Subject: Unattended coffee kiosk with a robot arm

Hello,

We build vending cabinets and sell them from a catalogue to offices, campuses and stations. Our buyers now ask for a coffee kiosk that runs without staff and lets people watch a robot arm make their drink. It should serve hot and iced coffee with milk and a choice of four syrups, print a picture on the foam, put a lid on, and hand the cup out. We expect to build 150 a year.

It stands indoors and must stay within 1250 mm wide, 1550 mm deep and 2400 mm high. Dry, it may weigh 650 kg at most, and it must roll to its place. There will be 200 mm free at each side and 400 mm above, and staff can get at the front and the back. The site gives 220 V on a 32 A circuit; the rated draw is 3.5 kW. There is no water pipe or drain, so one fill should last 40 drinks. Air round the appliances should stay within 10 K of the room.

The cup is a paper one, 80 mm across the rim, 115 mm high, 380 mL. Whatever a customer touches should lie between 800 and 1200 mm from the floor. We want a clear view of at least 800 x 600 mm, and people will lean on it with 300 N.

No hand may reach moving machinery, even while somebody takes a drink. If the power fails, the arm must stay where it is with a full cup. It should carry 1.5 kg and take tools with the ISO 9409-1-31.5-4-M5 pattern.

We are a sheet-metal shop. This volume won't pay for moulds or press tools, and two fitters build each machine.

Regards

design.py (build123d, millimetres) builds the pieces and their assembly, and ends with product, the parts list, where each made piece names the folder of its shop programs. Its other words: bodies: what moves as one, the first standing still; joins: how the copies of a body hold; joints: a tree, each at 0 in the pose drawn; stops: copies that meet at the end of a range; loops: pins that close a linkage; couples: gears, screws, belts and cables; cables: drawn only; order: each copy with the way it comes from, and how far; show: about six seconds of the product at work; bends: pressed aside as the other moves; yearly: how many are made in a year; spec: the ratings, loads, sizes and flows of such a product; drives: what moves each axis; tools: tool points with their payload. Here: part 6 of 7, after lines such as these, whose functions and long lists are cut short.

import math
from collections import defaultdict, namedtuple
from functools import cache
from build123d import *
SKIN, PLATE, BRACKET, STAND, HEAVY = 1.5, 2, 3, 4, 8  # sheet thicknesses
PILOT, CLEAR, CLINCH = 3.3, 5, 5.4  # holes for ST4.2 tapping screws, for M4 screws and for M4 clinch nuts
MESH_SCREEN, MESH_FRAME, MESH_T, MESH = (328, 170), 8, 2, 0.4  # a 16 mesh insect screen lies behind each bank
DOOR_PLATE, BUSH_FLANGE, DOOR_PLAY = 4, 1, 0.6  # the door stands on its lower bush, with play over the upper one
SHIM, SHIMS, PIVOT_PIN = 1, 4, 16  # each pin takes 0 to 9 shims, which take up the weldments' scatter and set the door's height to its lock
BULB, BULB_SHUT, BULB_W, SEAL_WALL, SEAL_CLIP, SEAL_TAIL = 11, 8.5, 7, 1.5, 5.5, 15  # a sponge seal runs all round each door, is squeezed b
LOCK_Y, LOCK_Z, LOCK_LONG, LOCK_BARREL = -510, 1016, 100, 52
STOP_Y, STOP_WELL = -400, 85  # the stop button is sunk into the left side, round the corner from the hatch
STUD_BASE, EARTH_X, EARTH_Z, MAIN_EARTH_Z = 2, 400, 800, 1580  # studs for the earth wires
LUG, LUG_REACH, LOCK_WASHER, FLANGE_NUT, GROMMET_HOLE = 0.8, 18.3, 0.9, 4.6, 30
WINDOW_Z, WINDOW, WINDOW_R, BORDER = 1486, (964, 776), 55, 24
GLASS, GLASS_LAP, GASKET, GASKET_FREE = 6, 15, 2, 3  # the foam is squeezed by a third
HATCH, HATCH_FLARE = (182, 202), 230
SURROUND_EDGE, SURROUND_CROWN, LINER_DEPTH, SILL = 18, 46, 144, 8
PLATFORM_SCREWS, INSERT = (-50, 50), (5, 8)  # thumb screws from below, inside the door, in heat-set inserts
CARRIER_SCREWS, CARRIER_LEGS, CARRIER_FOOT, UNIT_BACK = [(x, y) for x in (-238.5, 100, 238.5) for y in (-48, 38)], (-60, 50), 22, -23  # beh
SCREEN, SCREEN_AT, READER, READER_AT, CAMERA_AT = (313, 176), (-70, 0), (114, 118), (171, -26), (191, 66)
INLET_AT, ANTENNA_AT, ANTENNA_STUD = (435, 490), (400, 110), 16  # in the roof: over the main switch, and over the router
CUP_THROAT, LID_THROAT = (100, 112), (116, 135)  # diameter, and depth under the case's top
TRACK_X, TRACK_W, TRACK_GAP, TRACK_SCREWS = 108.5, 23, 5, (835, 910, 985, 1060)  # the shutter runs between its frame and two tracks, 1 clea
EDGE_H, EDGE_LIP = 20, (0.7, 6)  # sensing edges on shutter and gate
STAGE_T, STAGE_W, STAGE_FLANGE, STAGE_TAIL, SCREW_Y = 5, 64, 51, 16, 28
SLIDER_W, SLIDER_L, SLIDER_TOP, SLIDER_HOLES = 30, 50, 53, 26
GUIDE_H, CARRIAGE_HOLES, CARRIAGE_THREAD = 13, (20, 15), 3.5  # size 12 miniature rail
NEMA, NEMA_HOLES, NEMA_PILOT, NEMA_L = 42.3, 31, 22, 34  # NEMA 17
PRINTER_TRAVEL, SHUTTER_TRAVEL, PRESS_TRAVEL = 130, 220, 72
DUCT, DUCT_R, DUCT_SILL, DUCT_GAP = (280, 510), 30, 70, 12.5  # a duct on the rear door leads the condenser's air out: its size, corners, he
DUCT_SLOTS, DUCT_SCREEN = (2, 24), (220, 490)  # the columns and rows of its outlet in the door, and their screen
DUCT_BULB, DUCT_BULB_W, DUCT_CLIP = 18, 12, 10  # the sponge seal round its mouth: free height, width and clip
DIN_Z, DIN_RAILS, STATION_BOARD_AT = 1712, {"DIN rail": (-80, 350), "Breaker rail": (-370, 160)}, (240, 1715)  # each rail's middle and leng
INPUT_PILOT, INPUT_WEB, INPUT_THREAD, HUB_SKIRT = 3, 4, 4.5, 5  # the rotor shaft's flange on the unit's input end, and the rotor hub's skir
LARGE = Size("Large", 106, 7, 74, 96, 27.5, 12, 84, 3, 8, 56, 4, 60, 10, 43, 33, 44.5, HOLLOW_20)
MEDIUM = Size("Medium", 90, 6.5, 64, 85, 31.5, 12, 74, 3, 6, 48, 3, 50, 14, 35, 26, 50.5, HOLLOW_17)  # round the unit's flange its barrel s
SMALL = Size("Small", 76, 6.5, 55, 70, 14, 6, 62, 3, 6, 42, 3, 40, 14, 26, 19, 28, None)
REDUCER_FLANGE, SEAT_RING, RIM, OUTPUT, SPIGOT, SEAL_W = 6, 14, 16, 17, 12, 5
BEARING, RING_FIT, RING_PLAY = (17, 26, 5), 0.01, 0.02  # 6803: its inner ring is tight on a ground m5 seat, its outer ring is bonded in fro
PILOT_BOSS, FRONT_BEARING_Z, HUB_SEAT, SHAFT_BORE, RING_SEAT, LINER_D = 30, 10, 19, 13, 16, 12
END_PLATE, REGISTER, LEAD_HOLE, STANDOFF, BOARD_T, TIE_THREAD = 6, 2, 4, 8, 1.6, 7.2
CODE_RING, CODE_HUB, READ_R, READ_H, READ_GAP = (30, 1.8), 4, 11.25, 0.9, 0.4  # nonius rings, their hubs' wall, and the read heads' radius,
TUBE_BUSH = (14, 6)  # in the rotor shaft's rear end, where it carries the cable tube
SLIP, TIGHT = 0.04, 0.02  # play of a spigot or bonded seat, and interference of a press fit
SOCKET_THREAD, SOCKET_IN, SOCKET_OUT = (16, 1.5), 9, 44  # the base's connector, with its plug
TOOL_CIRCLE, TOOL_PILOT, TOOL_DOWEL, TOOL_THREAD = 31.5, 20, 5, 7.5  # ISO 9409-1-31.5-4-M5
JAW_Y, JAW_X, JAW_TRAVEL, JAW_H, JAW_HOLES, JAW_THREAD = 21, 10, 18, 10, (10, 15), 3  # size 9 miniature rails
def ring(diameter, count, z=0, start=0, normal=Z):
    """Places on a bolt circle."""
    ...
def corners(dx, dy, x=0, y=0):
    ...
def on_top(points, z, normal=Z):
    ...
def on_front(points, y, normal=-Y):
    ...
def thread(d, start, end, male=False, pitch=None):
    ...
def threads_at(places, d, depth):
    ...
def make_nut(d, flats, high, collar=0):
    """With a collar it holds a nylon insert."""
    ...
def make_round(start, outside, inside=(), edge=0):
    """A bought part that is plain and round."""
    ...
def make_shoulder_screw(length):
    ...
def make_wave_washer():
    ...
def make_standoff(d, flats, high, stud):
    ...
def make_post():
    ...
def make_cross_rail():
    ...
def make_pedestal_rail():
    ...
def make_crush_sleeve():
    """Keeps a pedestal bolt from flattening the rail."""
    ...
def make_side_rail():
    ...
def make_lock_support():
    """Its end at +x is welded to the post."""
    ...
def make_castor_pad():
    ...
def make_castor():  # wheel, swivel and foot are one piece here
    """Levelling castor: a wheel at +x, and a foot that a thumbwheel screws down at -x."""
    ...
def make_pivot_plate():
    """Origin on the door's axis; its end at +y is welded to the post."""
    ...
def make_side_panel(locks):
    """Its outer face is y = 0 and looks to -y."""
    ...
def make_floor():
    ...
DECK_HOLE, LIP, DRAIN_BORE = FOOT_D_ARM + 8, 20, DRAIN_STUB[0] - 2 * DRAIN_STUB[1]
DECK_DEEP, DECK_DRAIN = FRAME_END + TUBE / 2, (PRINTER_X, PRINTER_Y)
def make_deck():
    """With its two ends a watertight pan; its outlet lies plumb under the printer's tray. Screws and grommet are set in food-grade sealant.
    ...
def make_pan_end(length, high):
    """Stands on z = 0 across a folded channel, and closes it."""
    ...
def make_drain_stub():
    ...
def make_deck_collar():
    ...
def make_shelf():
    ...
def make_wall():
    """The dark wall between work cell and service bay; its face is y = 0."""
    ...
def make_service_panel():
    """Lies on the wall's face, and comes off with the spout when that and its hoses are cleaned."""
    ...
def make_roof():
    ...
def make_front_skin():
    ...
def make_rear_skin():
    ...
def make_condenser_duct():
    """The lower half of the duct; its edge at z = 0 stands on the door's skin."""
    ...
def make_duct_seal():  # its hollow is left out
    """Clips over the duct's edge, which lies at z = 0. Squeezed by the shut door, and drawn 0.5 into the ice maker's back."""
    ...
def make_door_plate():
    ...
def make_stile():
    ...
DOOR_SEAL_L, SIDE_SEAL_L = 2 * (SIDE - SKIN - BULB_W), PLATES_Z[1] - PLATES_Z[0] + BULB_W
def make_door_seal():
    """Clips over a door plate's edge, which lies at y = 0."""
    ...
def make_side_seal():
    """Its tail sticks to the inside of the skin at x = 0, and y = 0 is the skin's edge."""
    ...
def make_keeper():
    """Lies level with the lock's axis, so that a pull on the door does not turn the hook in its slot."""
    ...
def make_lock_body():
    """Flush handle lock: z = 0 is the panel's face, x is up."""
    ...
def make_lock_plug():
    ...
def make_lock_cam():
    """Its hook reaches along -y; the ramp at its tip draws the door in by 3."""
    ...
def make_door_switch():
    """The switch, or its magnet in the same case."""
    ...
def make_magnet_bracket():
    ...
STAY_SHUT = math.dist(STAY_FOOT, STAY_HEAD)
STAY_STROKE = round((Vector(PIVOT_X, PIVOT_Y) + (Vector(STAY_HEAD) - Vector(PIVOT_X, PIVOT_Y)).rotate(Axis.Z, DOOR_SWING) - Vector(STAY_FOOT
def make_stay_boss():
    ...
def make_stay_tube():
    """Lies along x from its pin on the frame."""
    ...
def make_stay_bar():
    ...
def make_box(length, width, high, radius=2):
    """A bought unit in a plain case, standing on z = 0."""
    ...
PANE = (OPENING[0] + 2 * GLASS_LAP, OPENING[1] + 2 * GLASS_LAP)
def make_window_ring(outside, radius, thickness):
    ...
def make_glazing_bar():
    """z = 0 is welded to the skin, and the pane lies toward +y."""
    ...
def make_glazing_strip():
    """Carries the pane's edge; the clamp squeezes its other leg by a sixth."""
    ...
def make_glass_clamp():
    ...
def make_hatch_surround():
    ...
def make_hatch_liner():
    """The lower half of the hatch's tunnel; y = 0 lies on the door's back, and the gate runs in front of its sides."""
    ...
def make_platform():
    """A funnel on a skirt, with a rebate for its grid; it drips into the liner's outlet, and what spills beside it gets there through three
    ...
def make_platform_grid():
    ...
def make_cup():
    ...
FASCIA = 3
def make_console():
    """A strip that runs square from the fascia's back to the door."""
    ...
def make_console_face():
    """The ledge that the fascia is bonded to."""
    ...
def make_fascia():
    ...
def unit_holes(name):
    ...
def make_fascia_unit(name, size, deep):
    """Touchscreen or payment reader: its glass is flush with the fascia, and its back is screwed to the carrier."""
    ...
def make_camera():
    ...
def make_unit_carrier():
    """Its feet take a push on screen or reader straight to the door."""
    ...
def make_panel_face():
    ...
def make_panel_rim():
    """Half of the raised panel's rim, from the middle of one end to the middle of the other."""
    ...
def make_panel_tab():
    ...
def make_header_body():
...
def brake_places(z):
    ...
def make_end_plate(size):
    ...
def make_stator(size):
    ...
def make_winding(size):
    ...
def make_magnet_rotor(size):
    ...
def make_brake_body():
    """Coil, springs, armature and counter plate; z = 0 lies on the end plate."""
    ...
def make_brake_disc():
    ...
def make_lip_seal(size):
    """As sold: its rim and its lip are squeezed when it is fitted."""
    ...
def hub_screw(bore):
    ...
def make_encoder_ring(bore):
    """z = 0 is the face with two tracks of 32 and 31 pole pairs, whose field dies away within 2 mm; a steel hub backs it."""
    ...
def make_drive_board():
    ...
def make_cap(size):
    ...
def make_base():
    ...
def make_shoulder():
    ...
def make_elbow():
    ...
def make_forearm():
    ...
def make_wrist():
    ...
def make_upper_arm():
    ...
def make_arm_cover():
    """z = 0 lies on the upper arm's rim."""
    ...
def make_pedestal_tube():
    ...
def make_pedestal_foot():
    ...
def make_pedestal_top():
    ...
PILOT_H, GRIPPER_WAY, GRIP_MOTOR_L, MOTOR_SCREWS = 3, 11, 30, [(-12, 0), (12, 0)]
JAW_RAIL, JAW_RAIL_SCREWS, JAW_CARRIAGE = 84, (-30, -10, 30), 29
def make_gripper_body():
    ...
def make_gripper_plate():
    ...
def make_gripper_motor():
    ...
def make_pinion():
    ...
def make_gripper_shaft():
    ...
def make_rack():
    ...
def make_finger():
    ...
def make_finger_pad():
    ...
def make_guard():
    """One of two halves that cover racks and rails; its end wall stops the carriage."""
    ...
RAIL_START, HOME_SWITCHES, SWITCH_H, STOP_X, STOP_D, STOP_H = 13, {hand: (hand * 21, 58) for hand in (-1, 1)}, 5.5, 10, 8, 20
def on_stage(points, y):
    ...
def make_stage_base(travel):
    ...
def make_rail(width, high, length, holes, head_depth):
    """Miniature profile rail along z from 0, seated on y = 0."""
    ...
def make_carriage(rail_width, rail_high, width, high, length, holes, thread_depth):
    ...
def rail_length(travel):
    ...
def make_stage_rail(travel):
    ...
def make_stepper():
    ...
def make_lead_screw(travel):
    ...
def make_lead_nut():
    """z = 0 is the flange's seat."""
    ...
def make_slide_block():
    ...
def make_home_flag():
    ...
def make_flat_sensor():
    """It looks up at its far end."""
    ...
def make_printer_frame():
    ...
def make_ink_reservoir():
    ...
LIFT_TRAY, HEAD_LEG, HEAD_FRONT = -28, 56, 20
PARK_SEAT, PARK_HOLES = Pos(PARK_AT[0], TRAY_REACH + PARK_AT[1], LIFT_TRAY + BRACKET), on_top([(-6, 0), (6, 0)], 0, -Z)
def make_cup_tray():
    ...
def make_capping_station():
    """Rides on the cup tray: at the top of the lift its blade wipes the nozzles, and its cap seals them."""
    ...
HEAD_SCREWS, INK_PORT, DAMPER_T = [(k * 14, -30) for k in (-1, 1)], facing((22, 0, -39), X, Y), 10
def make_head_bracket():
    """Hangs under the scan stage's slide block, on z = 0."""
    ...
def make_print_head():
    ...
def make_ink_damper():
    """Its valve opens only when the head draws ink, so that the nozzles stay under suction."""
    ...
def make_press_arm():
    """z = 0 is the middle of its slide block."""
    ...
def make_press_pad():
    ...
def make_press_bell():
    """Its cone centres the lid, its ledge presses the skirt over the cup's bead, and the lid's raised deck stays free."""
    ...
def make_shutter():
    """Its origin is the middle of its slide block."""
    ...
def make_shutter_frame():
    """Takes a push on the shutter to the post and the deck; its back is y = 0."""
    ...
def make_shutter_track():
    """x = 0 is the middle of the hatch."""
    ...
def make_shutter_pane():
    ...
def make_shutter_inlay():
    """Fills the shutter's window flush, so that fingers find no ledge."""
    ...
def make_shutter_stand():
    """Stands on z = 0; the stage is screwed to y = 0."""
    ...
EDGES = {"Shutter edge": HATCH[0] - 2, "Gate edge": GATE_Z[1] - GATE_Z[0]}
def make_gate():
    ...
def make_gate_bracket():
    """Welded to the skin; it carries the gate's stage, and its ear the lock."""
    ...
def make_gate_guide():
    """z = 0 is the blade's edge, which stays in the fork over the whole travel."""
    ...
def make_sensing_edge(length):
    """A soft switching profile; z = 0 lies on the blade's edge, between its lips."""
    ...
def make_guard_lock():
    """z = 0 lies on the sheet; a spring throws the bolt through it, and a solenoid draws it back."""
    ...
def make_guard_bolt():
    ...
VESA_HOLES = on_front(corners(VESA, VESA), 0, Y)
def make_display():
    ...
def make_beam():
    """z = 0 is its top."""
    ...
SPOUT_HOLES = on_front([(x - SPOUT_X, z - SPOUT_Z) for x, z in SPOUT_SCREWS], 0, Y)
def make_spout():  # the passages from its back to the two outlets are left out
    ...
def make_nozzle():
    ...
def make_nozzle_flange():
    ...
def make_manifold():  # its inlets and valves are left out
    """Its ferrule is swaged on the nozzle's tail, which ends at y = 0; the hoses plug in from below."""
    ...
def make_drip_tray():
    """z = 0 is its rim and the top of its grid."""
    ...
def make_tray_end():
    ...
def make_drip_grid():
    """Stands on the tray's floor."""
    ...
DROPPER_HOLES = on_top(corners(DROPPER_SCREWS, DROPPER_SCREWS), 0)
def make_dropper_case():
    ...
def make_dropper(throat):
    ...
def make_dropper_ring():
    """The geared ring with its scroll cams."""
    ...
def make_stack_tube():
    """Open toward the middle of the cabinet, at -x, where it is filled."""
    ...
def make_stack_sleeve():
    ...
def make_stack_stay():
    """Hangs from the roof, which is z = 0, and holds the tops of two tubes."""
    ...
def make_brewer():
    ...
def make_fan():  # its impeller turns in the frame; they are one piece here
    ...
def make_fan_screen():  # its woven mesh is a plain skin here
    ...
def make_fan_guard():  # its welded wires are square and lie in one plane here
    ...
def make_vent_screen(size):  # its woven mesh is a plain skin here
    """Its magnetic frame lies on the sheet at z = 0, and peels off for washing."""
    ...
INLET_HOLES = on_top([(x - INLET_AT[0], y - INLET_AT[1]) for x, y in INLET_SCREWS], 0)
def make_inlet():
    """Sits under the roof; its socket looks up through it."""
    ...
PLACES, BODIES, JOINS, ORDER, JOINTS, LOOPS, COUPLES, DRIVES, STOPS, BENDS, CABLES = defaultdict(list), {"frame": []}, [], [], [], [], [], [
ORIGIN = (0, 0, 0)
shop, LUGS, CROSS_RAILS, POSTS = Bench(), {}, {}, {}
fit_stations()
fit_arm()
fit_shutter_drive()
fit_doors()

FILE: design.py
# ---------------------------------------------------------------- pieces
S235, DC01, GALVANISED, STAINLESS = "mild steel S235", "steel DC01", "galvanised steel DX51D", "stainless steel 304"
AL6061, AL5052, A356 = "aluminium 6061-T6", "aluminium 5052-H32", "aluminium A356"
WHITE, GREY, DARK = "#f4f4f4 paint", "#b2b2b0 paint", "#4a4a4a paint"
CASTOR, LOCK = "levelling castor, wheel 63, plate 90 x 90, 300 kg", "flush quarter-turn key lock 19 x 52, hook cam 48"
CUP_DROPPER, LID_DROPPER = (f"{kind} dropper 80 with gear motor, crank, cycle switch and drop sensor, 24 V 4 W" for kind in ("cup", "lid"))
STAY = f"telescopic door stay {STAY_SHUT:.0f} to {STAY_SHUT + STAY_STROKE:.0f}, latches when drawn out, 3 kN"
GUARD_LOCK = "guard-locking safety switch, spring-thrown bolt 8, solenoid release 24 V 6 W, 2 NC, 1 kN"
STOP_STATION = "recessed emergency stop station, twist release, 2 NC, with ring nut"
BRAKE, JAW_GUIDE = "spring-applied brake 0.6 N m, 48 V 5 W, bore 19, 41 x 13", "profile rail and carriage miniature 9, 84 long"
GRIP_MOTOR = "brushless planetary gear motor 32 with spring-applied brake, encoder and CAN driver, 48 V 5 W, 0.25 N m"
# J4 and J5 have no brake: it takes about 3 N m to turn their reducers backward, and the hand with a full cup asks 2.2
REDUCERS = {"J1": ("hollow unit 20, 80 to 1, 34 N m, bore 21", (938, 276, 120)), "J2": ("hollow unit 20, high torque, 160 to 1, 52 N m, bore 21", (938, 276, 120)),
            "J3": ("hollow unit 17, 80 to 1, 22 N m, bore 19", (680, 200, 120)),
            "Wrist": ("flat unit with crossed roller bearing, size 14, 100 to 1, 5.4 N m", (213, 156, 41)), "J6": ("flat unit with crossed roller bearing, size 14, 50 to 1, 3.7 N m", (213, 156, 41))}
MOTORS = {LARGE: ("60 x 10, bore 33, 48 V, 0.5 N m, 5.5 A", 185), MEDIUM: ("50 x 14, bore 26, 48 V, 0.42 N m, 4.4 A", 170), SMALL: ("40 x 14, bore 19, 48 V, 0.17 N m, 2.4 A", 115)}


def made(folder, material, finish):
    return {"folder": folder, "material": material, "finish": finish}


def bought(name, material, finish, grams, threads=None):
    return {"bought": name, "material": material, "finish": finish, "grams": round(grams, 1), **({"threads": threads} if threads else {})}

def stage_pieces(kind, travel):
    motor, guide = f"lead screw stepper motor 17 x 34, 24 V 1.3 A, Tr8 x 8, {travel + SLIDER_L + STAGE_T} long", f"profile rail and carriage miniature 12, {rail_length(travel)} long, stainless, food-grade grease"
    return {f"{kind} stage base": made(f"{kind.lower()}_stage_base", AL5052, DARK),
            f"{kind} stepper": bought(motor, "steel, aluminium", "black paint", 230, threads_at(on_top(corners(NEMA_HOLES, NEMA_HOLES), 0), 3, 5.5)),
            f"{kind} lead screw": bought(motor, STAINLESS, "steel", 0.33 * (travel + 77)),
            f"{kind} lead nut": bought(motor, "brass", "brass", 14),
            f"{kind} rail": bought(guide, "stainless steel 420", "ground steel", 0.65 * rail_length(travel)),
            f"{kind} carriage": bought(guide, "stainless steel 420", "ground steel", 34, threads_at(on_stage(corners(*CARRIAGE_HOLES), GUIDE_H), 3, CARRIAGE_THREAD))}


def joint_pieces(size):
    kind, folder, motor, grams = size.name, size.name.lower(), "frameless torque motor " + MOTORS[size][0], MOTORS[size][1]
    return {f"{kind} cable tube": made(f"{folder}_cable_tube", STAINLESS, "stainless steel"),
            f"{kind} cable liner": bought(f"nylon tube 10 x 0.5, cut to {OUTPUT + SPIGOT + 11 - board_z(size)}", "PA12", "white plastic", 2),
            f"{kind} rotor shaft": made(f"{folder}_rotor_shaft", "steel C45", "steel"),
            f"{kind} motor sleeve": made(f"{folder}_motor_sleeve", AL6061, "aluminium"),
            f"{kind} end plate": made(f"{folder}_end_plate", AL6061, "aluminium"),
            f"{kind} cap": made(f"{folder}_cap", "PA12", WHITE),
            f"{kind} stator": bought(motor, "laminated silicon steel", "steel", 0.56 * grams),
            f"{kind} winding": bought(motor, "copper, potted", "copper", 0.1 * grams),
            f"{kind} motor rotor": bought(motor, "steel ring with neodymium magnets", "nickel", 0.24 * grams),
            **({f"{kind} rotor hub": made(f"{folder}_rotor_hub", "steel C45", "steel")} if size.unit else
               {f"{kind} lip seal": bought(f"shaft seal {size.body} x {size.recess} x {SEAL_W}", "rubber NBR", "black rubber", size.recess / 6)})}


def reducer_pieces(label, size):
    build, (housing, output, wave) = REDUCERS[label]
    name, unit = "strain wave reducer, " + build, size.unit
    return {f"{label} reducer housing": bought(name, "alloy steel", "grey steel", housing, None if unit else threads_at(tie_holes(size, -size.depth), 3, 8)),
            f"{label} reducer output": bought(name, "bearing steel", "bright steel", output, threads_at(ring(unit.circle, unit.screws, unit.rise), size.out_bolt, unit.thread) if unit else threads_at(output_holes(size, OUTPUT), size.out_bolt, 7)),
            f"{label} wave generator": bought(name, "bearing steel", "bright steel", wave, threads_at(input_holes(size, input_z(size) - unit_z(size)), 3, INPUT_THREAD) if unit else None)}


PIECES = {
    "Post": made("post", S235, WHITE),
    "Side rail": made("side_rail", S235, WHITE),
    "Cross rail": made("cross_rail", S235, WHITE),
    "Pedestal rail": made("pedestal_rail", S235, WHITE),
    "Crush sleeve": made("crush_sleeve", S235, WHITE),
    "Castor pad": made("castor_pad", S235, WHITE),
    "Pivot plate": made("pivot_plate", S235, WHITE),
    "Left panel": made("left_panel", DC01, WHITE),
    "Right panel": made("right_panel", DC01, WHITE),
    "Castor": bought(CASTOR, "die-cast aluminium, nylon wheel", "black paint", 1250),
    "Floor": made("floor", GALVANISED, "zinc steel"),
    "Deck": made("deck", STAINLESS, "stainless steel"),
    "Deck end": made("deck_end", STAINLESS, "stainless steel"),
    "Drain stub": made("drain_stub", STAINLESS, "stainless steel"),
    "Deck collar": made("deck_collar", STAINLESS, "stainless steel"),
    "Wall": made("wall", DC01, DARK),
    "Service panel": made("service_panel", DC01, DARK),
    "Shelf": made("shelf", GALVANISED, "zinc steel"),
    "Roof": made("roof", DC01, WHITE),
    "Pedestal foot": made("pedestal_foot", S235, WHITE),
    "Pedestal tube": made("pedestal_tube", S235, WHITE),
    "Pedestal top": made("pedestal_top", S235, WHITE),
    "Front skin": made("front_skin", DC01, WHITE),
    "Rear skin": made("rear_skin", DC01, WHITE),
    "Door plate": made("door_plate", S235, WHITE),
    "Stile": made("stile", S235, WHITE),
    "Keeper": made("keeper", S235, WHITE),
    "Lock support": made("lock_support", S235, WHITE),
    "Pivot bush": bought("flanged composite bush 10 x 12 x 7, flange 18", "steel, PTFE lined", "bronze", 3),
    "Shoulder screw": bought("shoulder screw 10 x 10, M8, ISO 7379, 12.9", "alloy steel 12.9", "blackened steel", 20.4, [thread(8, (0, 0, -2.8), (0, 0, -13), True)]),
    "Pivot screw": bought(f"shoulder screw 10 x {PIVOT_PIN}, M8, ISO 7379, 12.9", "alloy steel 12.9", "blackened steel", 24, [thread(8, (0, 0, -2.8), (0, 0, -13), True)]),
    "Pivot shim": bought("shim ring DIN 988 10 x 16 x 1", "steel", "bright steel", 1),
    "Door seal": bought(f"clip-on edge seal of sponge EPDM, bulb {BULB} x {BULB_W}, 20 N per metre at 3 mm, cut to {DOOR_SEAL_L:.0f}", "foam", "grey rubber", 60),
    "Side seal": bought(f"self-adhesive P seal of sponge EPDM, bulb {BULB} x {BULB_W}, 20 N per metre at 3 mm, cut to {SIDE_SEAL_L:.0f}", "foam", "grey rubber", 45),
    "Stay tube": bought(STAY, "steel", "zinc steel", 290),
    "Stay bar": bought(STAY, "steel", "zinc steel", 190),
    "Stay boss": made("stay_boss", S235, WHITE),
    "Lock body": bought(LOCK, "zinc", "#77787a paint", 150, [thread(19, (0, 0, 0), (0, 0, -LOCK_BARREL), True, 1)]),
    "Lock plug": bought(LOCK, "brass", "chrome", 55, [thread(4, (0, 0, -LOCK_BARREL - 3), (0, 0, 7 - LOCK_BARREL))]),
    "Lock cam": bought(LOCK, "steel", "zinc steel", 20),
    "Lock nut": bought("panel nut M19 x 1", "brass", "nickel", 7, [thread(19, (0, 0, 0), (0, 0, 4), False, 1)]),
    "Door switch": bought("coded magnetic safety switch, 2 NC, 24 V", "PBT", "red plastic", 60),
    "Door magnet": bought("coded actuating magnet for the safety switch", "PBT", "red plastic", 50),
    "Magnet bracket": made("magnet_bracket", DC01, WHITE),
    "Window bezel": made("window_bezel", AL5052, "black paint"),
    "Window gasket": made("window_gasket", "foam", "black rubber"),
    "Window glass": bought("toughened glass 946 x 758 x 6, edges ground", "glass", "clear", 10700),
    "Weld stud": bought("weld stud M4 x 20 with flat base 14", S235, "copper plated steel", 4, [thread(4, (0, 0, STUD_BASE), (0, 0, 20), True)]),
    "Glazing bar": made("glazing_bar", S235, WHITE),
    "Glazing strip": bought("self-adhesive rubber angle 14 x 8, cut to 850", "rubber EPDM", "black rubber", 45),
    "Glass clamp": made("glass_clamp", S235, "black paint"),
    "Hatch surround": made("hatch_surround", "PA12", WHITE),
    "Hatch liner": made("hatch_liner", STAINLESS, "#141414 paint"),
    "Liner sill": made("liner_sill", STAINLESS, "#141414 paint"),
    "Platform": made("platform", "PA12", "#f04e37 paint"),
    "Insert M4": {"bought": "INSERT M4x8"},
    "Platform grid": made("platform_grid", STAINLESS, "stainless steel"),
    "Cup": {**bought("paper cup 380 mL", "card", "#d6d4d0 paint", 12), "prop": True},
    "Cup sensor": bought("time-of-flight cup and hand sensor, 24 V, self-adhesive", "ABS", "black plastic", 10),
    "Console": made("console", DC01, WHITE),
    "Console face": made("console_face", DC01, WHITE),
    "Console standoff": {"bought": "STANDOFF M3x20"},
    "Unit carrier": made("unit_carrier", GALVANISED, "zinc steel"),
    "Fascia": made("fascia", "acrylic", "black plastic"),
    "Touchscreen": bought("open-frame touchscreen 14 inch, 24 V 12 W", "glass, steel", "#cdbba6 plastic", 950, threads_at(unit_holes("Touchscreen"), 4, 8)),
    "Payment reader": bought("contactless card and code reader, 24 V 3 W", "glass, ABS", "#242626 plastic", 260, threads_at(unit_holes("Payment reader"), 4, 8)),
    "Camera": bought("USB camera module, 5 V 1 W", "glass, ABS", "grey plastic", 15, threads_at(unit_holes("Camera"), 4, 8)),
    "Panel face": made("panel_face", DC01, WHITE),
    "Panel rim": made("panel_rim", DC01, WHITE),
    "Panel tab": made("panel_tab", S235, WHITE),
    "Vent plug": bought("vented hole plug 14", "rubber EPDM", "white plastic", 1),
    "Header body": made("header_body", DC01, WHITE),
    "Header tray": made("header_tray", DC01, WHITE),
    "Header lid": made("header_lid", DC01, WHITE),
    "Sign": made("sign", "acrylic", "#8c3d0a plastic"),
    "Clinch nut M4": {"bought": "CLINCH M4"},
    "Clinch standoff": {"bought": "STANDOFF M3x10"},
    "Clinch nut M6": {"bought": "CLINCH M6"},
    "Light strip": bought("LED bar 900, 24 V 12 W, self-adhesive", "aluminium", "white plastic", 140),
    "Fan": bought("axial fan 172 x 150 x 51, 24 V 12 W, 350 m3/h, 110 Pa", "die-cast aluminium, PA impeller", "black paint", 750),
    "Fan screen": bought("fan guard and filter screen 172, stainless 16 mesh", STAINLESS, "stainless steel", 50),
    "Fan guard": bought("wire finger guard 172, two eyes at 162", "steel", "chrome", 50),
    "Vent screen": bought("insect screen 328 x 170, stainless 16 mesh in a frame of magnet strip", "flexible ferrite magnet", "#303032 paint", 70),
    "Mains inlet": bought("locking appliance inlet 250 V 32 A", "PA6", "blue plastic", 50, threads_at(INLET_HOLES, 4, 10)),
    "Display": bought("LCD display 43 inch, 230 V 80 W, VESA 200", "glass, steel", "#d5cdbd plastic", 10500, threads_at(VESA_HOLES, 6, 12)),
    "Beam": made("beam", DC01, "#7c7c7a paint"),
    "Spout": bought("remote coffee and milk spout", STAINLESS, "#a2a2a2 paint", 900, threads_at(SPOUT_HOLES, 4, 10)),
    "Syrup nozzle": made("syrup_nozzle", STAINLESS, "stainless steel"),
    "Nozzle flange": made("nozzle_flange", STAINLESS, DARK),
    "Drip tray": made("drip_tray", STAINLESS, "stainless steel"),
    "Tray end": made("tray_end", STAINLESS, "stainless steel"),
    "Syrup manifold": bought("manifold, four 8 mm push-in inlets with check valves, rinse valve 24 V 3 W, 8 mm compression outlet", STAINLESS, "stainless steel", 280),
    "Drain outlet": {**bought("push-in drain outlet for a 16 mm hole, hose tail 12", "silicone", "grey plastic", 3), "flexible": True},
    "Drip grid": made("drip_grid", STAINLESS, "stainless steel"),
    "Dropper case": made("dropper_case", DC01, GREY),
    "Cup dropper": bought(CUP_DROPPER, "acetal", "#666666 plastic", 520, threads_at(DROPPER_HOLES, 4, 10)),
    "Cup dropper ring": bought(CUP_DROPPER, "acetal", "white plastic", 80),
    "Lid dropper": bought(LID_DROPPER, "acetal", "#767676 plastic", 580, threads_at(DROPPER_HOLES, 4, 10)),
    "Lid dropper ring": bought(LID_DROPPER, "acetal", "white plastic", 80),
    "Stack tube": made("stack_tube", "PC", "clear"),
    "Stack sleeve": made("stack_sleeve", "PC", "clear"),
    "Stack stay": made("stack_stay", DC01, WHITE),
    "Printer frame": made("printer_frame", S235, DARK),
    "Ink reservoir": bought("edible ink reservoir 120 mL", "PP", "#8a8a8a plastic", 60),
    "Cup tray": made("cup_tray", STAINLESS, "stainless steel"),
    "Head bracket": made("head_bracket", STAINLESS, "stainless steel"),
    "Print head": bought("edible-ink print head with driver, 24 V 10 W", "PP", "black plastic", 110, threads_at(on_front(HEAD_SCREWS, BRACKET - HEAD_FRONT), 4, 11)),
    "Ink damper": bought("plug-in ink damper with self-sealing valve, holds -1.5 kPa", "PP", "white plastic", 5),
    "Capping station": bought("capping station with silicone cap and wiper, on a post", "PP", "black plastic", 35, threads_at(PARK_HOLES, 4, 11)),
    "Press arm": made("press_arm", STAINLESS, DARK),
    "Press pad": made("press_pad", "acetal (POM)", "#8e8e8e plastic"),
    "Press bell": made("press_bell", "acetal (POM)", "#4a4a4a plastic"),
    "Shutter stand": made("shutter_stand", S235, DARK),
    "Shutter": made("shutter", AL5052, "#141414 paint"),
    "Shutter frame": made("shutter_frame", S235, DARK),
    "Shutter track": made("shutter_track", S235, DARK),
    "Shutter pane": made("shutter_pane", "acrylic", "#555555 plastic"),
    "Shutter inlay": made("shutter_inlay", "acrylic", "#555555 plastic"),
    "Gate": made("gate", AL5052, "#141414 paint"),
    "Gate bracket": made("gate_bracket", S235, WHITE),
    "Gate guide": made("gate_guide", "PA12", "white plastic"),
    **{name: bought(f"miniature safety sensing edge {EDGE_H} high, trips at 15 N, cut to {length:g}", "rubber EPDM", "black rubber", length / 12) for name, length in EDGES.items()},
    "Guard lock": bought(GUARD_LOCK, "zinc", "red paint", 160),
    "Guard bolt": bought(GUARD_LOCK, STAINLESS, "stainless steel", 18),
    "Slide block": made("slide_block", AL6061, "black anodised aluminium"),
    "Home switch": bought("flat inductive proximity switch, range 2.5, 24 V", "PBT", "yellow plastic", 4),
    "Home flag": made("home_flag", GALVANISED, "zinc steel"),
    "Spacer M4x5": bought("aluminium round spacer M4 x 5, plain, outside 8", "aluminium", "aluminium", 0.5),
    "Spacer M4x20": bought("aluminium round spacer M4 x 20, plain, outside 8", "aluminium", "aluminium", 1.9),
    **stage_pieces("Printer", PRINTER_TRAVEL),
    **stage_pieces("Shutter", SHUTTER_TRAVEL),
    **stage_pieces("Press", PRESS_TRAVEL),
    "Base": made("base", A356, WHITE),
    "Base connector": bought("panel socket M16 with keyed plug, 2 contacts of 10 A and 3 for signals", "brass", "nickel", 60, [thread(SOCKET_THREAD[0], ORIGIN, (0, 0, -SOCKET_IN), True, SOCKET_THREAD[1])]),
    "Shoulder": made("shoulder", A356, WHITE),
    "Upper arm": made("upper_arm", A356, WHITE),
    "Arm cover": made("arm_cover", "PA12", WHITE),
    "Elbow": made("elbow", A356, WHITE),
    "Forearm": made("forearm", A356, WHITE),
    "Wrist": made("wrist", A356, WHITE),
    "Waist flange": made("waist_flange", AL6061, "aluminium"),
    "Shoulder flange": made("shoulder_flange", AL6061, "aluminium"),
    "Elbow flange": made("elbow_flange", AL6061, "aluminium"),
    "Wrist flange": made("wrist_flange", AL6061, "aluminium"),
    "Tool flange": made("tool_flange", AL6061, "aluminium"),
    **joint_pieces(LARGE),
    **joint_pieces(MEDIUM),
    **joint_pieces(SMALL),
    **reducer_pieces("J1", LARGE),
    **reducer_pieces("J2", LARGE),
    **reducer_pieces("J3", MEDIUM),
    **reducer_pieces("Wrist", SMALL),
    **reducer_pieces("J6", SMALL),
    "Bearing outer ring": {"bought": "BEARING 6803"},
    "Bearing inner ring": {"bought": "BEARING 6803"},
    "Wave washer": {**bought("wave spring washer for a 26 mm bearing, 25.6 x 21.4 x 0.3, 40 N", "spring steel", "bright steel", 0.4), "flexible": True},
    "Lead sleeve": bought("glass braid sleeve 4 x 0.3, cut to 9", "silicone", "white plastic", 0.1),
    "Brake": bought(BRAKE, "steel, copper", "zinc steel", 75, threads_at(brake_places(0), 3, 6)),
    "Brake disc": bought(BRAKE, "steel with linings", "black linings", 18),
    "Tube bush": bought("high-speed polymer plain bush 12 x 14 x 6", "PPS", "black plastic", 0.4),
    **{name: bought(f"nonius encoder ring 30, 32 and 31 pole pairs, on a set-screw hub, bore {bore}", "steel, ferrite", "steel", grams, threads_at(hub_screw(bore), 3, CODE_HUB))
       for name, bore, grams in (("Motor encoder ring", RING_SEAT, 14), ("Output encoder ring", LINER_D, 13))},
    "Drive board": made("drive_board", "FR4", "green"),
    "Standoff M3x8": bought("hexagon standoff M3 x 8, male and female", "brass", "brass", 1.4, [thread(3, (0, 0, 0), (0, 0, -5), True), thread(3, (0, 0, STANDOFF), (0, 0, 2))]),
    "Dowel": {"bought": "ISO2338 5x10"},
    "Gripper body": made("gripper_body", AL6061, "black anodised aluminium"),
    "Gripper plate": made("gripper_plate", AL6061, "aluminium"),
    "Gripper motor": bought(GRIP_MOTOR, "steel", "steel", 95, threads_at(on_top(MOTOR_SCREWS, 0), 3, 5)),
    "Gripper motor shaft": bought(GRIP_MOTOR, "steel", "bright steel", 4),
    "Pinion": made("pinion", "steel C45", "steel"),
    "Rack": made("rack", "brass C360", "brass"),
    "Jaw rail": bought(JAW_GUIDE, "bearing steel", "ground steel", 32),
    "Jaw carriage": bought(JAW_GUIDE, "bearing steel", "ground steel", 16, threads_at(on_stage(corners(*JAW_HOLES[::-1]), JAW_H), 3, JAW_THREAD)),
    "Finger": made("finger", AL6061, "aluminium"),
    "Finger pad": made("finger_pad", "rubber EPDM", "black rubber"),
    "Guard": made("guard", "PA12", WHITE),
    "Coffee machine": bought("bean-to-cup coffee machine 230 V 1800 W with grounds chute, thermostat and thermal fuse", STAINLESS, "#303032 paint", 60000),
    "Ice maker": bought("nugget ice maker and dispenser 230 V 450 W, 90 kg a day, air-cooled from side to back, 200 m3/h at 15 Pa", STAINLESS, "stainless steel", 50000),
    "Ice stand": made("ice_stand", GALVANISED, "zinc steel"),
    "Ice chute": {**made("ice_chute", STAINLESS, DARK), "inside": "stainless steel"},
    "Chute tab": made("chute_tab", STAINLESS, DARK),
    "Milk fridge": bought("milk fridge 230 V 80 W, 2 to 4 C", "steel", "#303032 paint", 20000),
    "Tank": bought("canister 25 L with level probe", "HDPE", "#dfe6ea plastic", 1300),
    "Waste tank": bought("flat wide-neck canister 20 L with level probe", "HDPE", "#dfe6ea plastic", 1200),
    "Grounds bin": bought("waste bin 26 L", "PP", "grey plastic", 900),
    "Water pump": bought("diaphragm pump 24 V 40 W with pressure switch, 4 bar", "steel, PP", "black plastic", 1900),
    "Water filter": bought("water filter cartridge with head", "PP", "blue plastic", 2200),
    "Syrup pump": bought("peristaltic pump 24 V 8 W", "steel, PP", "grey plastic", 380),
    "Syrup bottle": bought("syrup bottle 1 L", "PET", "#6b3a17 plastic", 60),
    "Leak probe": bought("leak probe, 24 V", "ABS", "white plastic", 15),
    "Electrical plate": made("electrical_plate", GALVANISED, "zinc steel"),
    "Electrical cover": made("electrical_cover", GALVANISED, "zinc steel"),
    "Breaker bridge": made("breaker_bridge", GALVANISED, "zinc steel"),
    "Switch plate": made("switch_plate", S235, WHITE),
    "Main switch": bought("enclosed rotary main switch, 2 poles, 230 V 32 A, padlockable", "PC V0", "yellow plastic", 420),
    "Service switch": bought("enclosed key switch, two channels, key trapped when on, 24 V", "PC V0", "grey plastic", 160),
    "Arm supply": bought("enclosed power supply 230 V to 48 V 600 W, 12.5 A", "aluminium", "aluminium", 950),
    "Station supply": bought("enclosed power supply 230 V to 24 V 350 W, 14.6 A", "aluminium", "aluminium", 760),
    "Computer": bought("fanless industrial computer with CAN, 24 V 30 W", "aluminium", "black paint", 1500),
    "Router": bought("cellular router 24 V 5 W", "aluminium", "dark grey paint", 260),
    "Antenna": bought("LTE puck antenna 80, two elements with SMA leads, stud M16", "ASA", "black plastic", 150, [thread(ANTENNA_STUD, ORIGIN, (0, 0, -ANTENNA_STUD), True, 1.5)]),
    "Antenna nut": bought("panel nut M16 x 1.5", "brass", "nickel", 7, [thread(ANTENNA_STUD, ORIGIN, (0, 0, 5), False, 1.5)]),
    "Stop station": bought(STOP_STATION, "PC", "#77787a plastic", 170, [thread(STOP_WELL, ORIGIN, (0, 0, -40), True, 2)]),
    "Stop station nut": bought(f"ring nut M{STOP_WELL} x 2", "PA6", "black plastic", 16, [thread(STOP_WELL, ORIGIN, (0, 0, 8), False, 2)]),
    **{name: bought(f"top-hat rail 35 x 7.5, {length} long", "steel", "zinc steel", 0.35 * length) for name, (_, length) in DIN_RAILS.items()},
    "Isolator": bought("lockable isolator with 30 mA residual-current trip, 230 V 32 A", "PA6 V0", "white plastic", 210),
    "Breaker C16": bought("circuit breaker 230 V, C16", "PA6 V0", "white plastic", 110),
    "Breaker C6": bought("circuit breaker 230 V, C6", "PA6 V0", "white plastic", 110),
    "Arm breaker": bought("circuit breaker 60 V DC, C8", "PA6 V0", "white plastic", 110),
    "Brake chopper": bought("braking chopper 48 V, clamps at 54 V, 50 W", "aluminium", "aluminium", 300),
    "Safety relay": bought("configurable safety relay, 10 two-channel inputs, 6 safe outputs with delay, monitored reset, 24 V", "PA6 V0", "yellow plastic", 240),
    "Contactor": bought("contactor 24 V coil, 3 poles, 20 A DC, with mirror contact", "PA6 V0", "dark grey plastic", 380),
    "Mains contactor": bought("contactor 24 V coil, 2 poles, 230 V 25 A, with mirror contact", "PA6 V0", "dark grey plastic", 230),
    "Terminal block": bought("terminal blocks for neutral and earth, and fuse terminals for 24 V", "PA6 V0", "grey plastic", 160),
    "Station board": made("station_board", "FR4", "green"),
    "Condenser duct": made("condenser_duct", DC01, WHITE),
    "Duct seal": bought(f"clip-on edge seal of sponge EPDM, hollow section {DUCT_BULB} x {DUCT_BULB_W}, 25 N per metre at {DUCT_BULB - DUCT_GAP} mm, joined to a ring {DUCT[0]} x {DUCT[1]}", "foam", "grey rubber", 150),
    "Duct screen": bought(f"insect screen {DUCT_SCREEN[0]} x {DUCT_SCREEN[1]}, stainless 16 mesh in a frame of magnet strip", "flexible ferrite magnet", "#303032 paint", 110),
    "Set screw M3x4": {"bought": "ISO4026 M3x4"},
    "Earth lug": bought("crimp ring terminal M4, 1.5-2.5 mm2", "copper, tinned", "tin", 0.8),
    "Lock washer M4": bought("spring lock washer M4, DIN 127 B, 4.1 x 7.6 x 0.9", "zinc steel", "zinc steel", 0.2),
    "Grommet": {**bought("push-in rubber grommet for a 30 mm hole, 30 x 24, 2 mm panel", "rubber", "black rubber", 4.2), "flexible": True},
    "Thin grommet": {**bought("push-in rubber grommet for a 30 mm hole, 30 x 24, 1.5 mm panel", "rubber", "black rubber", 4), "flexible": True},
    "Nut M4": {"bought": "ISO4032 M4"},
    "Serrated nut M4": bought("serrated flange nut M4, class 8, zinc plated", "steel", "zinc steel", 1.5, [thread(4, (0, 0, 0), (0, 0, FLANGE_NUT))]),
    "Locking nut M8": {"bought": "ISO7040 M8"},
    "Locking nut M4": {"bought": "ISO10511 M4"},
    "Button screw M3x6": {"bought": "ISO7380 M3x6"},
    "Button screw M3x8": {"bought": "ISO7380 M3x8"},
    "Button screw M3x10": {"bought": "ISO7380 M3x10"},
    "Button screw M4x6": {"bought": "ISO7380 M4x6"},
    "Button screw M4x8": {"bought": "ISO7380 M4x8"},
    "Button screw M4x10": {"bought": "ISO7380 M4x10"},
    "Button screw M4x12": {"bought": "ISO7380 M4x12"},
    "Button screw M4x16": {"bought": "ISO7380 M4x16"},
    "Button screw M5x8": {"bought": "ISO7380 M5x8"},
    "Button screw M6x10": {"bought": "ISO7380 M6x10"},
    "Button screw M6x12": {"bought": "ISO7380 M6x12"},
    "Button screw M8x16": {"bought": "ISO7380 M8x16"},
    "Cap screw M3x8": {"bought": "ISO4762 M3x8"},
    "Cap screw M3x12": {"bought": "ISO4762 M3x12"},
    "Cap screw M3x14": {"bought": "ISO4762 M3x14"},
    "Cap screw M3x18": {"bought": "ISO4762 M3x18"},
    "Cap screw M3x25": {"bought": "ISO4762 M3x25"},
    "Cap screw M3x40": {"bought": "ISO4762 M3x40"},
    "Cap screw M4x12": {"bought": "ISO4762 M4x12"},
    "Cap screw M4x16": {"bought": "ISO4762 M4x16"},
    "Cap screw M4x25": {"bought": "ISO4762 M4x25"},
    "Cap screw M4x65": {"bought": "ISO4762 M4x65"},
    "Cap screw M5x12": {"bought": "ISO4762 M5x12"},
    "Cap screw M8x22": {"bought": "ISO4762 M8x22"},
    "Cap screw M8x65": {"bought": "ISO4762 M8x65"},
    "Countersunk screw M3x8": {"bought": "ISO10642 M3x8"},
    "Countersunk screw M4x12": {"bought": "ISO10642 M4x12"},
    "Countersunk screw M4x16": {"bought": "ISO10642 M4x16"},
    "Countersunk screw M4x25": {"bought": "ISO10642 M4x25"},
    "Countersunk screw M4x50": {"bought": "ISO10642 M4x50"},
    "Thumb screw M4x8": bought("knurled thumb screw M4 x 8, with collar, head 16 x 9.5", STAINLESS, "stainless steel", 8, [thread(4, ORIGIN, (0, 0, -8), True)]),
    "Tapping screw 3.5x16": {"bought": "TAPPING 3.5x16"},
    "Tapping screw 4.2x9.5": {"bought": "TAPPING 4.2x9.5"},
    "Tapping screw 4.2x13": {"bought": "TAPPING 4.2x13"},
    "Tapping screw 4.2x16": {"bought": "TAPPING 4.2x16"},
}

if __name__ == "__main__":
    assembly = Compound(children=[
        *[at * make_post() for at in PLACES["Post"]],  # Post
        *[at * make_side_rail() for at in PLACES["Side rail"]],  # Side rail
        *[at * make_cross_rail() for at in PLACES["Cross rail"]],  # Cross rail
        *[at * make_pedestal_rail() for at in PLACES["Pedestal rail"]],  # Pedestal rail
        *[at * make_crush_sleeve() for at in PLACES["Crush sleeve"]],  # Crush sleeve
        *[at * make_castor_pad() for at in PLACES["Castor pad"]],  # Castor pad
        *[at * make_pivot_plate() for at in PLACES["Pivot plate"]],  # Pivot plate
        *[at * make_side_panel(True) for at in PLACES["Left panel"]],  # Left panel
        *[at * make_side_panel(False) for at in PLACES["Right panel"]],  # Right panel
        *[at * make_castor() for at in PLACES["Castor"]],  # Castor
        *[at * make_floor() for at in PLACES["Floor"]],  # Floor
        *[at * make_deck() for at in PLACES["Deck"]],  # Deck
        *[at * make_pan_end(DECK_DEEP - 2 * SKIN, LIP - SKIN) for at in PLACES["Deck end"]],  # Deck end
        *[at * make_drain_stub() for at in PLACES["Drain stub"]],  # Drain stub
        *[at * make_deck_collar() for at in PLACES["Deck collar"]],  # Deck collar
        *[at * make_wall() for at in PLACES["Wall"]],  # Wall
        *[at * make_service_panel() for at in PLACES["Service panel"]],  # Service panel
        *[at * make_shelf() for at in PLACES["Shelf"]],  # Shelf
        *[at * make_roof() for at in PLACES["Roof"]],  # Roof
        *[at * make_pedestal_foot() for at in PLACES["Pedestal foot"]],  # Pedestal foot
        *[at * make_pedestal_tube() for at in PLACES["Pedestal tube"]],  # Pedestal tube
        *[at * make_pedestal_top() for at in PLACES["Pedestal top"]],  # Pedestal top
        *[at * make_front_skin() for at in PLACES["Front skin"]],  # Front skin
        *[at * make_rear_skin() for at in PLACES["Rear skin"]],  # Rear skin
        *[at * make_door_plate() for at in PLACES["Door plate"]],  # Door plate
        *[at * make_stile() for at in PLACES["Stile"]],  # Stile
        *[at * make_keeper() for at in PLACES["Keeper"]],  # Keeper
        *[at * make_lock_support() for at in PLACES["Lock support"]],  # Lock support
        *[at * make_round(-6, ((12.04, 0), (18, BUSH_FLANGE)), ((10.06, BUSH_FLANGE),)) for at in PLACES["Pivot bush"]],  # Pivot bush
        *[at * make_shoulder_screw(10) for at in PLACES["Shoulder screw"]],  # Shoulder screw
        *[at * make_shoulder_screw(PIVOT_PIN) for at in PLACES["Pivot screw"]],  # Pivot screw
        *[at * make_round(0, ((16, SHIM),), ((10.1, SHIM),)) for at in PLACES["Pivot shim"]],  # Pivot shim
        *[at * make_door_seal() for at in PLACES["Door seal"]],  # Door seal
        *[at * make_side_seal() for at in PLACES["Side seal"]],  # Side seal
        *[at * make_stay_tube() for at in PLACES["Stay tube"]],  # Stay tube
        *[at * make_stay_bar() for at in PLACES["Stay bar"]],  # Stay bar
        *[at * make_stay_boss() for at in PLACES["Stay boss"]],  # Stay boss
        *[at * make_lock_body() for at in PLACES["Lock body"]],  # Lock body
        *[at * make_lock_plug() for at in PLACES["Lock plug"]],  # Lock plug
        *[at * make_lock_cam() for at in PLACES["Lock cam"]],  # Lock cam
        *[at * make_nut(19, 24, 4) for at in PLACES["Lock nut"]],  # Lock nut
        *[at * make_door_switch() for at in PLACES["Door switch"]],  # Door switch
        *[at * make_door_switch() for at in PLACES["Door magnet"]],  # Door magnet
        *[at * make_magnet_bracket() for at in PLACES["Magnet bracket"]],  # Magnet bracket
        *[at * make_window_ring(WINDOW, WINDOW_R, PLATE) for at in PLACES["Window bezel"]],  # Window bezel

        *[at * make_window_ring(PANE, WINDOW_R - BORDER + GLASS_LAP, GASKET_FREE) for at in PLACES["Window gasket"]],  # Window gasket
        *[at * make_box(*PANE, GLASS, WINDOW_R - BORDER + GLASS_LAP) for at in PLACES["Window glass"]],  # Window glass
        *[at * make_round(0, ((14, STUD_BASE), (4, 20))) for at in PLACES["Weld stud"]],  # Weld stud
        *[at * make_glazing_bar() for at in PLACES["Glazing bar"]],  # Glazing bar
        *[at * make_glazing_strip() for at in PLACES["Glazing strip"]],  # Glazing strip
        *[at * make_glass_clamp() for at in PLACES["Glass clamp"]],  # Glass clamp
        *[at * make_hatch_surround() for at in PLACES["Hatch surround"]],  # Hatch surround
        *[at * make_hatch_liner() for at in PLACES["Hatch liner"]],  # Hatch liner
        *[at * make_pan_end(HATCH[0], SILL) for at in PLACES["Liner sill"]],  # Liner sill
        *[at * make_platform() for at in PLACES["Platform"]],  # Platform
        *[at * make_round(-INSERT[1], ((INSERT[0], 0),), ((4, 0),)) for at in PLACES["Insert M4"]],  # Insert M4
        *[at * make_platform_grid() for at in PLACES["Platform grid"]],  # Platform grid
        *[at * make_cup() for at in PLACES["Cup"]],  # Cup
        *[at * make_box(40, 20, 6) for at in PLACES["Cup sensor"]],  # Cup sensor
        *[at * make_console() for at in PLACES["Console"]],  # Console
        *[at * make_console_face() for at in PLACES["Console face"]],  # Console face
        *[at * make_round(0, ((4.2, -UNIT_BACK - FASCIA),), ((3, -UNIT_BACK - FASCIA),)) for at in PLACES["Console standoff"]],  # Console standoff
        *[at * make_unit_carrier() for at in PLACES["Unit carrier"]],  # Unit carrier
        *[at * make_fascia() for at in PLACES["Fascia"]],  # Fascia
        *[at * make_fascia_unit("Touchscreen", SCREEN, 9) for at in PLACES["Touchscreen"]],  # Touchscreen
        *[at * make_fascia_unit("Payment reader", READER, 20) for at in PLACES["Payment reader"]],  # Payment reader
        *[at * make_camera() for at in PLACES["Camera"]],  # Camera
        *[at * make_panel_face() for at in PLACES["Panel face"]],  # Panel face
        *[at * make_panel_rim() for at in PLACES["Panel rim"]],  # Panel rim
        *[at * make_panel_tab() for at in PLACES["Panel tab"]],  # Panel tab
        *[at * make_round(-6, ((14.4, 0), (20, 4)), (), 1.5) for at in PLACES["Vent plug"]],  # Vent plug
        *[at * make_header_body() for at in PLACES["Header body"]],  # Header body
        *[at * make_header_plate(False) for at in PLACES["Header tray"]],  # Header tray
        *[at * make_header_plate(True) for at in PLACES["Header lid"]],  # Header lid
        *[at * make_sign() for at in PLACES["Sign"]],  # Sign
        *[at * make_round(-0.9, ((CLINCH, 0), (7.9, 2)), ((4, 2),)) for at in PLACES["Clinch nut M4"]],  # Clinch nut M4
        *[at * make_round(0, ((4.2, PLATE + STANDOFF),), ((3, PLATE + STANDOFF),)) for at in PLACES["Clinch standoff"]],  # Clinch standoff
        *[at * make_round(-0.9, ((8.7, 0), (11, 4)), ((6, 4),)) for at in PLACES["Clinch nut M6"]],  # Clinch nut M6
        *[at * make_box(900, 16, 7) for at in PLACES["Light strip"]],  # Light strip
        *[at * make_fan() for at in PLACES["Fan"]],  # Fan
        *[at * make_fan_screen() for at in PLACES["Fan screen"]],  # Fan screen
        *[at * make_fan_guard() for at in PLACES["Fan guard"]],  # Fan guard
        *[at * make_vent_screen(MESH_SCREEN) for at in PLACES["Vent screen"]],  # Vent screen
        *[at * make_condenser_duct() for at in PLACES["Condenser duct"]],  # Condenser duct
        *[at * make_duct_seal() for at in PLACES["Duct seal"]],  # Duct seal
        *[at * make_vent_screen(DUCT_SCREEN) for at in PLACES["Duct screen"]],  # Duct screen
        *[at * make_inlet() for at in PLACES["Mains inlet"]],  # Mains inlet
        *[at * make_display() for at in PLACES["Display"]],  # Display
        *[at * make_beam() for at in PLACES["Beam"]],  # Beam
        *[at * make_spout() for at in PLACES["Spout"]],  # Spout
        *[at * make_nozzle() for at in PLACES["Syrup nozzle"]],  # Syrup nozzle
        *[at * make_nozzle_flange() for at in PLACES["Nozzle flange"]],  # Nozzle flange
        *[at * make_drip_tray() for at in PLACES["Drip tray"]],  # Drip tray
        *[at * make_tray_end() for at in PLACES["Tray end"]],  # Tray end
        *[at * make_manifold() for at in PLACES["Syrup manifold"]],  # Syrup manifold
        *[at * make_round(-24, ((12, -4), (19, -SKIN), (16, 0), (22, 1)), ((9, 1),)) for at in PLACES["Drain outlet"]],  # Drain outlet
        *[at * make_drip_grid() for at in PLACES["Drip grid"]],  # Drip grid
        *[at * make_dropper_case() for at in PLACES["Dropper case"]],  # Dropper case
        *[at * make_dropper(CUP_THROAT) for at in PLACES["Cup dropper"]],  # Cup dropper
        *[at * make_dropper_ring() for at in PLACES["Cup dropper ring"]],  # Cup dropper ring
        *[at * make_dropper(LID_THROAT) for at in PLACES["Lid dropper"]],  # Lid dropper
        *[at * make_dropper_ring() for at in PLACES["Lid dropper ring"]],  # Lid dropper ring
        *[at * make_stack_tube() for at in PLACES["Stack tube"]],  # Stack tube
        *[at * make_stack_sleeve() for at in PLACES["Stack sleeve"]],  # Stack sleeve
        *[at * make_stack_stay() for at in PLACES["Stack stay"]],  # Stack stay
        *[at * make_printer_frame() for at in PLACES["Printer frame"]],  # Printer frame
        *[at * make_ink_reservoir() for at in PLACES["Ink reservoir"]],  # Ink reservoir
        *[at * make_cup_tray() for at in PLACES["Cup tray"]],  # Cup tray
        *[at * make_head_bracket() for at in PLACES["Head bracket"]],  # Head bracket
        *[at * make_print_head() for at in PLACES["Print head"]],  # Print head
        *[at * make_ink_damper() for at in PLACES["Ink damper"]],  # Ink damper
        *[at * make_capping_station() for at in PLACES["Capping station"]],  # Capping station
        *[at * make_press_arm() for at in PLACES["Press arm"]],  # Press arm
        *[at * make_press_pad() for at in PLACES["Press pad"]],  # Press pad
        *[at * make_press_bell() for at in PLACES["Press bell"]],  # Press bell
        *[at * make_shutter_stand() for at in PLACES["Shutter stand"]],  # Shutter stand
        *[at * make_shutter() for at in PLACES["Shutter"]],  # Shutter
        *[at * make_shutter_frame() for at in PLACES["Shutter frame"]],  # Shutter frame
        *[at * make_shutter_track() for at in PLACES["Shutter track"]],  # Shutter track
        *[at * make_shutter_pane() for at in PLACES["Shutter pane"]],  # Shutter pane
        *[at * make_shutter_inlay() for at in PLACES["Shutter inlay"]],  # Shutter inlay
        *[at * make_sensing_edge(EDGES["Shutter edge"]) for at in PLACES["Shutter edge"]],  # Shutter edge
        *[at * make_gate() for at in PLACES["Gate"]],  # Gate
        *[at * make_gate_bracket() for at in PLACES["Gate bracket"]],  # Gate bracket
        *[at * make_gate_guide() for at in PLACES["Gate guide"]],  # Gate guide
        *[at * make_sensing_edge(EDGES["Gate edge"]) for at in PLACES["Gate edge"]],  # Gate edge
        *[at * make_guard_lock() for at in PLACES["Guard lock"]],  # Guard lock
        *[at * make_guard_bolt() for at in PLACES["Guard bolt"]],  # Guard bolt
        *[at * make_slide_block() for at in PLACES["Slide block"]],  # Slide block
        *[at * make_flat_sensor() for at in PLACES["Home switch"]],  # Home switch
        *[at * make_home_flag() for at in PLACES["Home flag"]],  # Home flag
        *[at * make_round(0, ((STOP_D, TRACK_GAP),), ((4.3, TRACK_GAP),)) for at in PLACES["Spacer M4x5"]],  # Spacer M4x5
        *[at * make_round(0, ((STOP_D, STOP_H),), ((4.3, STOP_H),)) for at in PLACES["Spacer M4x20"]],  # Spacer M4x20
        *[at * make_stage_base(PRINTER_TRAVEL) for at in PLACES["Printer stage base"]],  # Printer stage base
        *[at * make_stepper() for at in PLACES["Printer stepper"]],  # Printer stepper
        *[at * make_lead_screw(PRINTER_TRAVEL) for at in PLACES["Printer lead screw"]],  # Printer lead screw
        *[at * make_lead_nut() for at in PLACES["Printer lead nut"]],  # Printer lead nut
        *[at * make_stage_rail(PRINTER_TRAVEL) for at in PLACES["Printer rail"]],  # Printer rail
        *[at * make_carriage(12, 8, 27, GUIDE_H, 34.7, CARRIAGE_HOLES, CARRIAGE_THREAD) for at in PLACES["Printer carriage"]],  # Printer carriage
        *[at * make_stage_base(SHUTTER_TRAVEL) for at in PLACES["Shutter stage base"]],  # Shutter stage base
        *[at * make_stepper() for at in PLACES["Shutter stepper"]],  # Shutter stepper
        *[at * make_lead_screw(SHUTTER_TRAVEL) for at in PLACES["Shutter lead screw"]],  # Shutter lead screw
        *[at * make_lead_nut() for at in PLACES["Shutter lead nut"]],  # Shutter lead nut
        *[at * make_stage_rail(SHUTTER_TRAVEL) for at in PLACES["Shutter rail"]],  # Shutter rail
        *[at * make_carriage(12, 8, 27, GUIDE_H, 34.7, CARRIAGE_HOLES, CARRIAGE_THREAD) for at in PLACES["Shutter carriage"]],  # Shutter carriage
        *[at * make_stage_base(PRESS_TRAVEL) for at in PLACES["Press stage base"]],  # Press stage base
        *[at * make_stepper() for at in PLACES["Press stepper"]],  # Press stepper
        *[at * make_lead_screw(PRESS_TRAVEL) for at in PLACES["Press lead screw"]],  # Press lead screw
        *[at * make_lead_nut() for at in PLACES["Press lead nut"]],  # Press lead nut
        *[at * make_stage_rail(PRESS_TRAVEL) for at in PLACES["Press rail"]],  # Press rail
        *[at * make_carriage(12, 8, 27, GUIDE_H, 34.7, CARRIAGE_HOLES, CARRIAGE_THREAD) for at in PLACES["Press carriage"]],  # Press carriage
        *[at * make_base() for at in PLACES["Base"]],  # Base
        *[at * make_round(-SOCKET_IN, ((SOCKET_THREAD[0], 0), (20, 5), (17, 12), (21, 26), (15, SOCKET_OUT)), (), 0.5) for at in PLACES["Base connector"]],  # Base connector
        *[at * make_shoulder() for at in PLACES["Shoulder"]],  # Shoulder
        *[at * make_upper_arm() for at in PLACES["Upper arm"]],  # Upper arm
        *[at * make_arm_cover() for at in PLACES["Arm cover"]],  # Arm cover
        *[at * make_elbow() for at in PLACES["Elbow"]],  # Elbow
        *[at * make_forearm() for at in PLACES["Forearm"]],  # Forearm
        *[at * make_wrist() for at in PLACES["Wrist"]],  # Wrist
        *[at * make_output_flange(LARGE, "radial") for at in PLACES["Waist flange"]],  # Waist flange
        *[at * make_output_flange(LARGE, "axial") for at in PLACES["Shoulder flange"]],  # Shoulder flange
        *[at * make_output_flange(MEDIUM, "axial") for at in PLACES["Elbow flange"]],  # Elbow flange
        *[at * make_output_flange(SMALL, "radial") for at in PLACES["Wrist flange"]],  # Wrist flange
        *[at * make_output_flange(SMALL, "tool") for at in PLACES["Tool flange"]],  # Tool flange
        *[at * make_cable_tube(LARGE) for at in PLACES["Large cable tube"]],  # Large cable tube
        *[at * make_cable_liner(LARGE) for at in PLACES["Large cable liner"]],  # Large cable liner
        *[at * make_rotor_shaft(LARGE) for at in PLACES["Large rotor shaft"]],  # Large rotor shaft
        *[at * make_rotor_hub(LARGE) for at in PLACES["Large rotor hub"]],  # Large rotor hub
        *[at * make_motor_sleeve(LARGE) for at in PLACES["Large motor sleeve"]],  # Large motor sleeve
        *[at * make_end_plate(LARGE) for at in PLACES["Large end plate"]],  # Large end plate
        *[at * make_cap(LARGE) for at in PLACES["Large cap"]],  # Large cap
        *[at * make_stator(LARGE) for at in PLACES["Large stator"]],  # Large stator
        *[at * make_winding(LARGE) for at in PLACES["Large winding"]],  # Large winding
        *[at * make_magnet_rotor(LARGE) for at in PLACES["Large motor rotor"]],  # Large motor rotor
        *[at * make_cable_tube(MEDIUM) for at in PLACES["Medium cable tube"]],  # Medium cable tube
        *[at * make_cable_liner(MEDIUM) for at in PLACES["Medium cable liner"]],  # Medium cable liner
        *[at * make_rotor_shaft(MEDIUM) for at in PLACES["Medium rotor shaft"]],  # Medium rotor shaft
        *[at * make_rotor_hub(MEDIUM) for at in PLACES["Medium rotor hub"]],  # Medium rotor hub
        *[at * make_motor_sleeve(MEDIUM) for at in PLACES["Medium motor sleeve"]],  # Medium motor sleeve
        *[at * make_end_plate(MEDIUM) for at in PLACES["Medium end plate"]],  # Medium end plate
        *[at * make_cap(MEDIUM) for at in PLACES["Medium cap"]],  # Medium cap
        *[at * make_stator(MEDIUM) for at in PLACES["Medium stator"]],  # Medium stator
        *[at * make_winding(MEDIUM) for at in PLACES["Medium winding"]],  # Medium winding
        *[at * make_magnet_rotor(MEDIUM) for at in PLACES["Medium motor rotor"]],  # Medium motor rotor
        *[at * make_cable_tube(SMALL) for at in PLACES["Small cable tube"]],  # Small cable tube
        *[at * make_cable_liner(SMALL) for at in PLACES["Small cable liner"]],  # Small cable liner
        *[at * make_rotor_shaft(SMALL) for at in PLACES["Small rotor shaft"]],  # Small rotor shaft
        *[at * make_motor_sleeve(SMALL) for at in PLACES["Small motor sleeve"]],  # Small motor sleeve
        *[at * make_end_plate(SMALL) for at in PLACES["Small end plate"]],  # Small end plate
        *[at * make_cap(SMALL) for at in PLACES["Small cap"]],  # Small cap
        *[at * make_stator(SMALL) for at in PLACES["Small stator"]],  # Small stator
        *[at * make_winding(SMALL) for at in PLACES["Small winding"]],  # Small winding
        *[at * make_magnet_rotor(SMALL) for at in PLACES["Small motor rotor"]],  # Small motor rotor
        *[at * make_lip_seal(SMALL) for at in PLACES["Small lip seal"]],  # Small lip seal
        *[at * make_hollow_housing(LARGE) for at in PLACES["J1 reducer housing"]],  # J1 reducer housing
        *[at * make_hollow_output(LARGE) for at in PLACES["J1 reducer output"]],  # J1 reducer output
        *[at * make_hollow_input(LARGE) for at in PLACES["J1 wave generator"]],  # J1 wave generator
        *[at * make_hollow_housing(LARGE) for at in PLACES["J2 reducer housing"]],  # J2 reducer housing
        *[at * make_hollow_output(LARGE) for at in PLACES["J2 reducer output"]],  # J2 reducer output
        *[at * make_hollow_input(LARGE) for at in PLACES["J2 wave generator"]],  # J2 wave generator
        *[at * make_hollow_housing(MEDIUM) for at in PLACES["J3 reducer housing"]],  # J3 reducer housing
        *[at * make_hollow_output(MEDIUM) for at in PLACES["J3 reducer output"]],  # J3 reducer output
        *[at * make_hollow_input(MEDIUM) for at in PLACES["J3 wave generator"]],  # J3 wave generator
        *[at * make_reducer_housing(SMALL) for at in PLACES["Wrist reducer housing"]],  # Wrist reducer housing
        *[at * make_reducer_output(SMALL) for at in PLACES["Wrist reducer output"]],  # Wrist reducer output
        *[at * make_wave_generator(SMALL) for at in PLACES["Wrist wave generator"]],  # Wrist wave generator
        *[at * make_reducer_housing(SMALL) for at in PLACES["J6 reducer housing"]],  # J6 reducer housing
        *[at * make_reducer_output(SMALL) for at in PLACES["J6 reducer output"]],  # J6 reducer output
        *[at * make_wave_generator(SMALL) for at in PLACES["J6 wave generator"]],  # J6 wave generator
        *[at * make_round(0, ((BEARING[1], BEARING[2]),), ((20, 1.45), (21, 3.55), (20, BEARING[2])), 0.3) for at in PLACES["Bearing outer ring"]],  # Bearing outer ring
        *[at * make_round(0, ((19.9, 1.5), (20.9, 3.5), (19.9, BEARING[2])), ((BEARING[0], BEARING[2]),)) for at in PLACES["Bearing inner ring"]],  # Bearing inner ring
        *[at * make_wave_washer() for at in PLACES["Wave washer"]],  # Wave washer
        *[at * make_round(-END_PLATE - 1, ((LEAD_HOLE - SLIP, REGISTER),), ((3.4, REGISTER),)) for at in PLACES["Lead sleeve"]],  # Lead sleeve
        *[at * make_brake_body() for at in PLACES["Brake"]],  # Brake
        *[at * make_brake_disc() for at in PLACES["Brake disc"]],  # Brake disc
        *[at * make_round(0, ((TUBE_BUSH[0] + 2 * TIGHT, TUBE_BUSH[1]),), ((LINER_D + 0.08, TUBE_BUSH[1]),), 0.3) for at in PLACES["Tube bush"]],  # Tube bush
        *[at * make_encoder_ring(RING_SEAT) for at in PLACES["Motor encoder ring"]],  # Motor encoder ring
        *[at * make_encoder_ring(LINER_D) for at in PLACES["Output encoder ring"]],  # Output encoder ring
        *[at * make_drive_board() for at in PLACES["Drive board"]],  # Drive board
        *[at * make_standoff(3, 5, STANDOFF, 5) for at in PLACES["Standoff M3x8"]],  # Standoff M3x8
        *[at * make_round(0, ((TOOL_DOWEL, 10),), (), 0.5) for at in PLACES["Dowel"]],  # Dowel
        *[at * make_gripper_body() for at in PLACES["Gripper body"]],  # Gripper body
        *[at * make_gripper_plate() for at in PLACES["Gripper plate"]],  # Gripper plate
        *[at * make_gripper_motor() for at in PLACES["Gripper motor"]],  # Gripper motor
        *[at * make_gripper_shaft() for at in PLACES["Gripper motor shaft"]],  # Gripper motor shaft
        *[at * make_pinion() for at in PLACES["Pinion"]],  # Pinion
        *[at * make_rack() for at in PLACES["Rack"]],  # Rack
        *[at * make_rail(9, 6.5, JAW_RAIL, tuple(JAW_RAIL / 2 + x for x in (-30, -10, 10, 30)), 3.5) for at in PLACES["Jaw rail"]],  # Jaw rail
        *[at * make_carriage(9, 6.5, 20, JAW_H, JAW_CARRIAGE, JAW_HOLES[::-1], JAW_THREAD) for at in PLACES["Jaw carriage"]],  # Jaw carriage
        *[at * make_finger() for at in PLACES["Finger"]],  # Finger
        *[at * make_finger_pad() for at in PLACES["Finger pad"]],  # Finger pad
        *[at * make_guard() for at in PLACES["Guard"]],  # Guard
        *[at * make_brewer() for at in PLACES["Coffee machine"]],  # Coffee machine
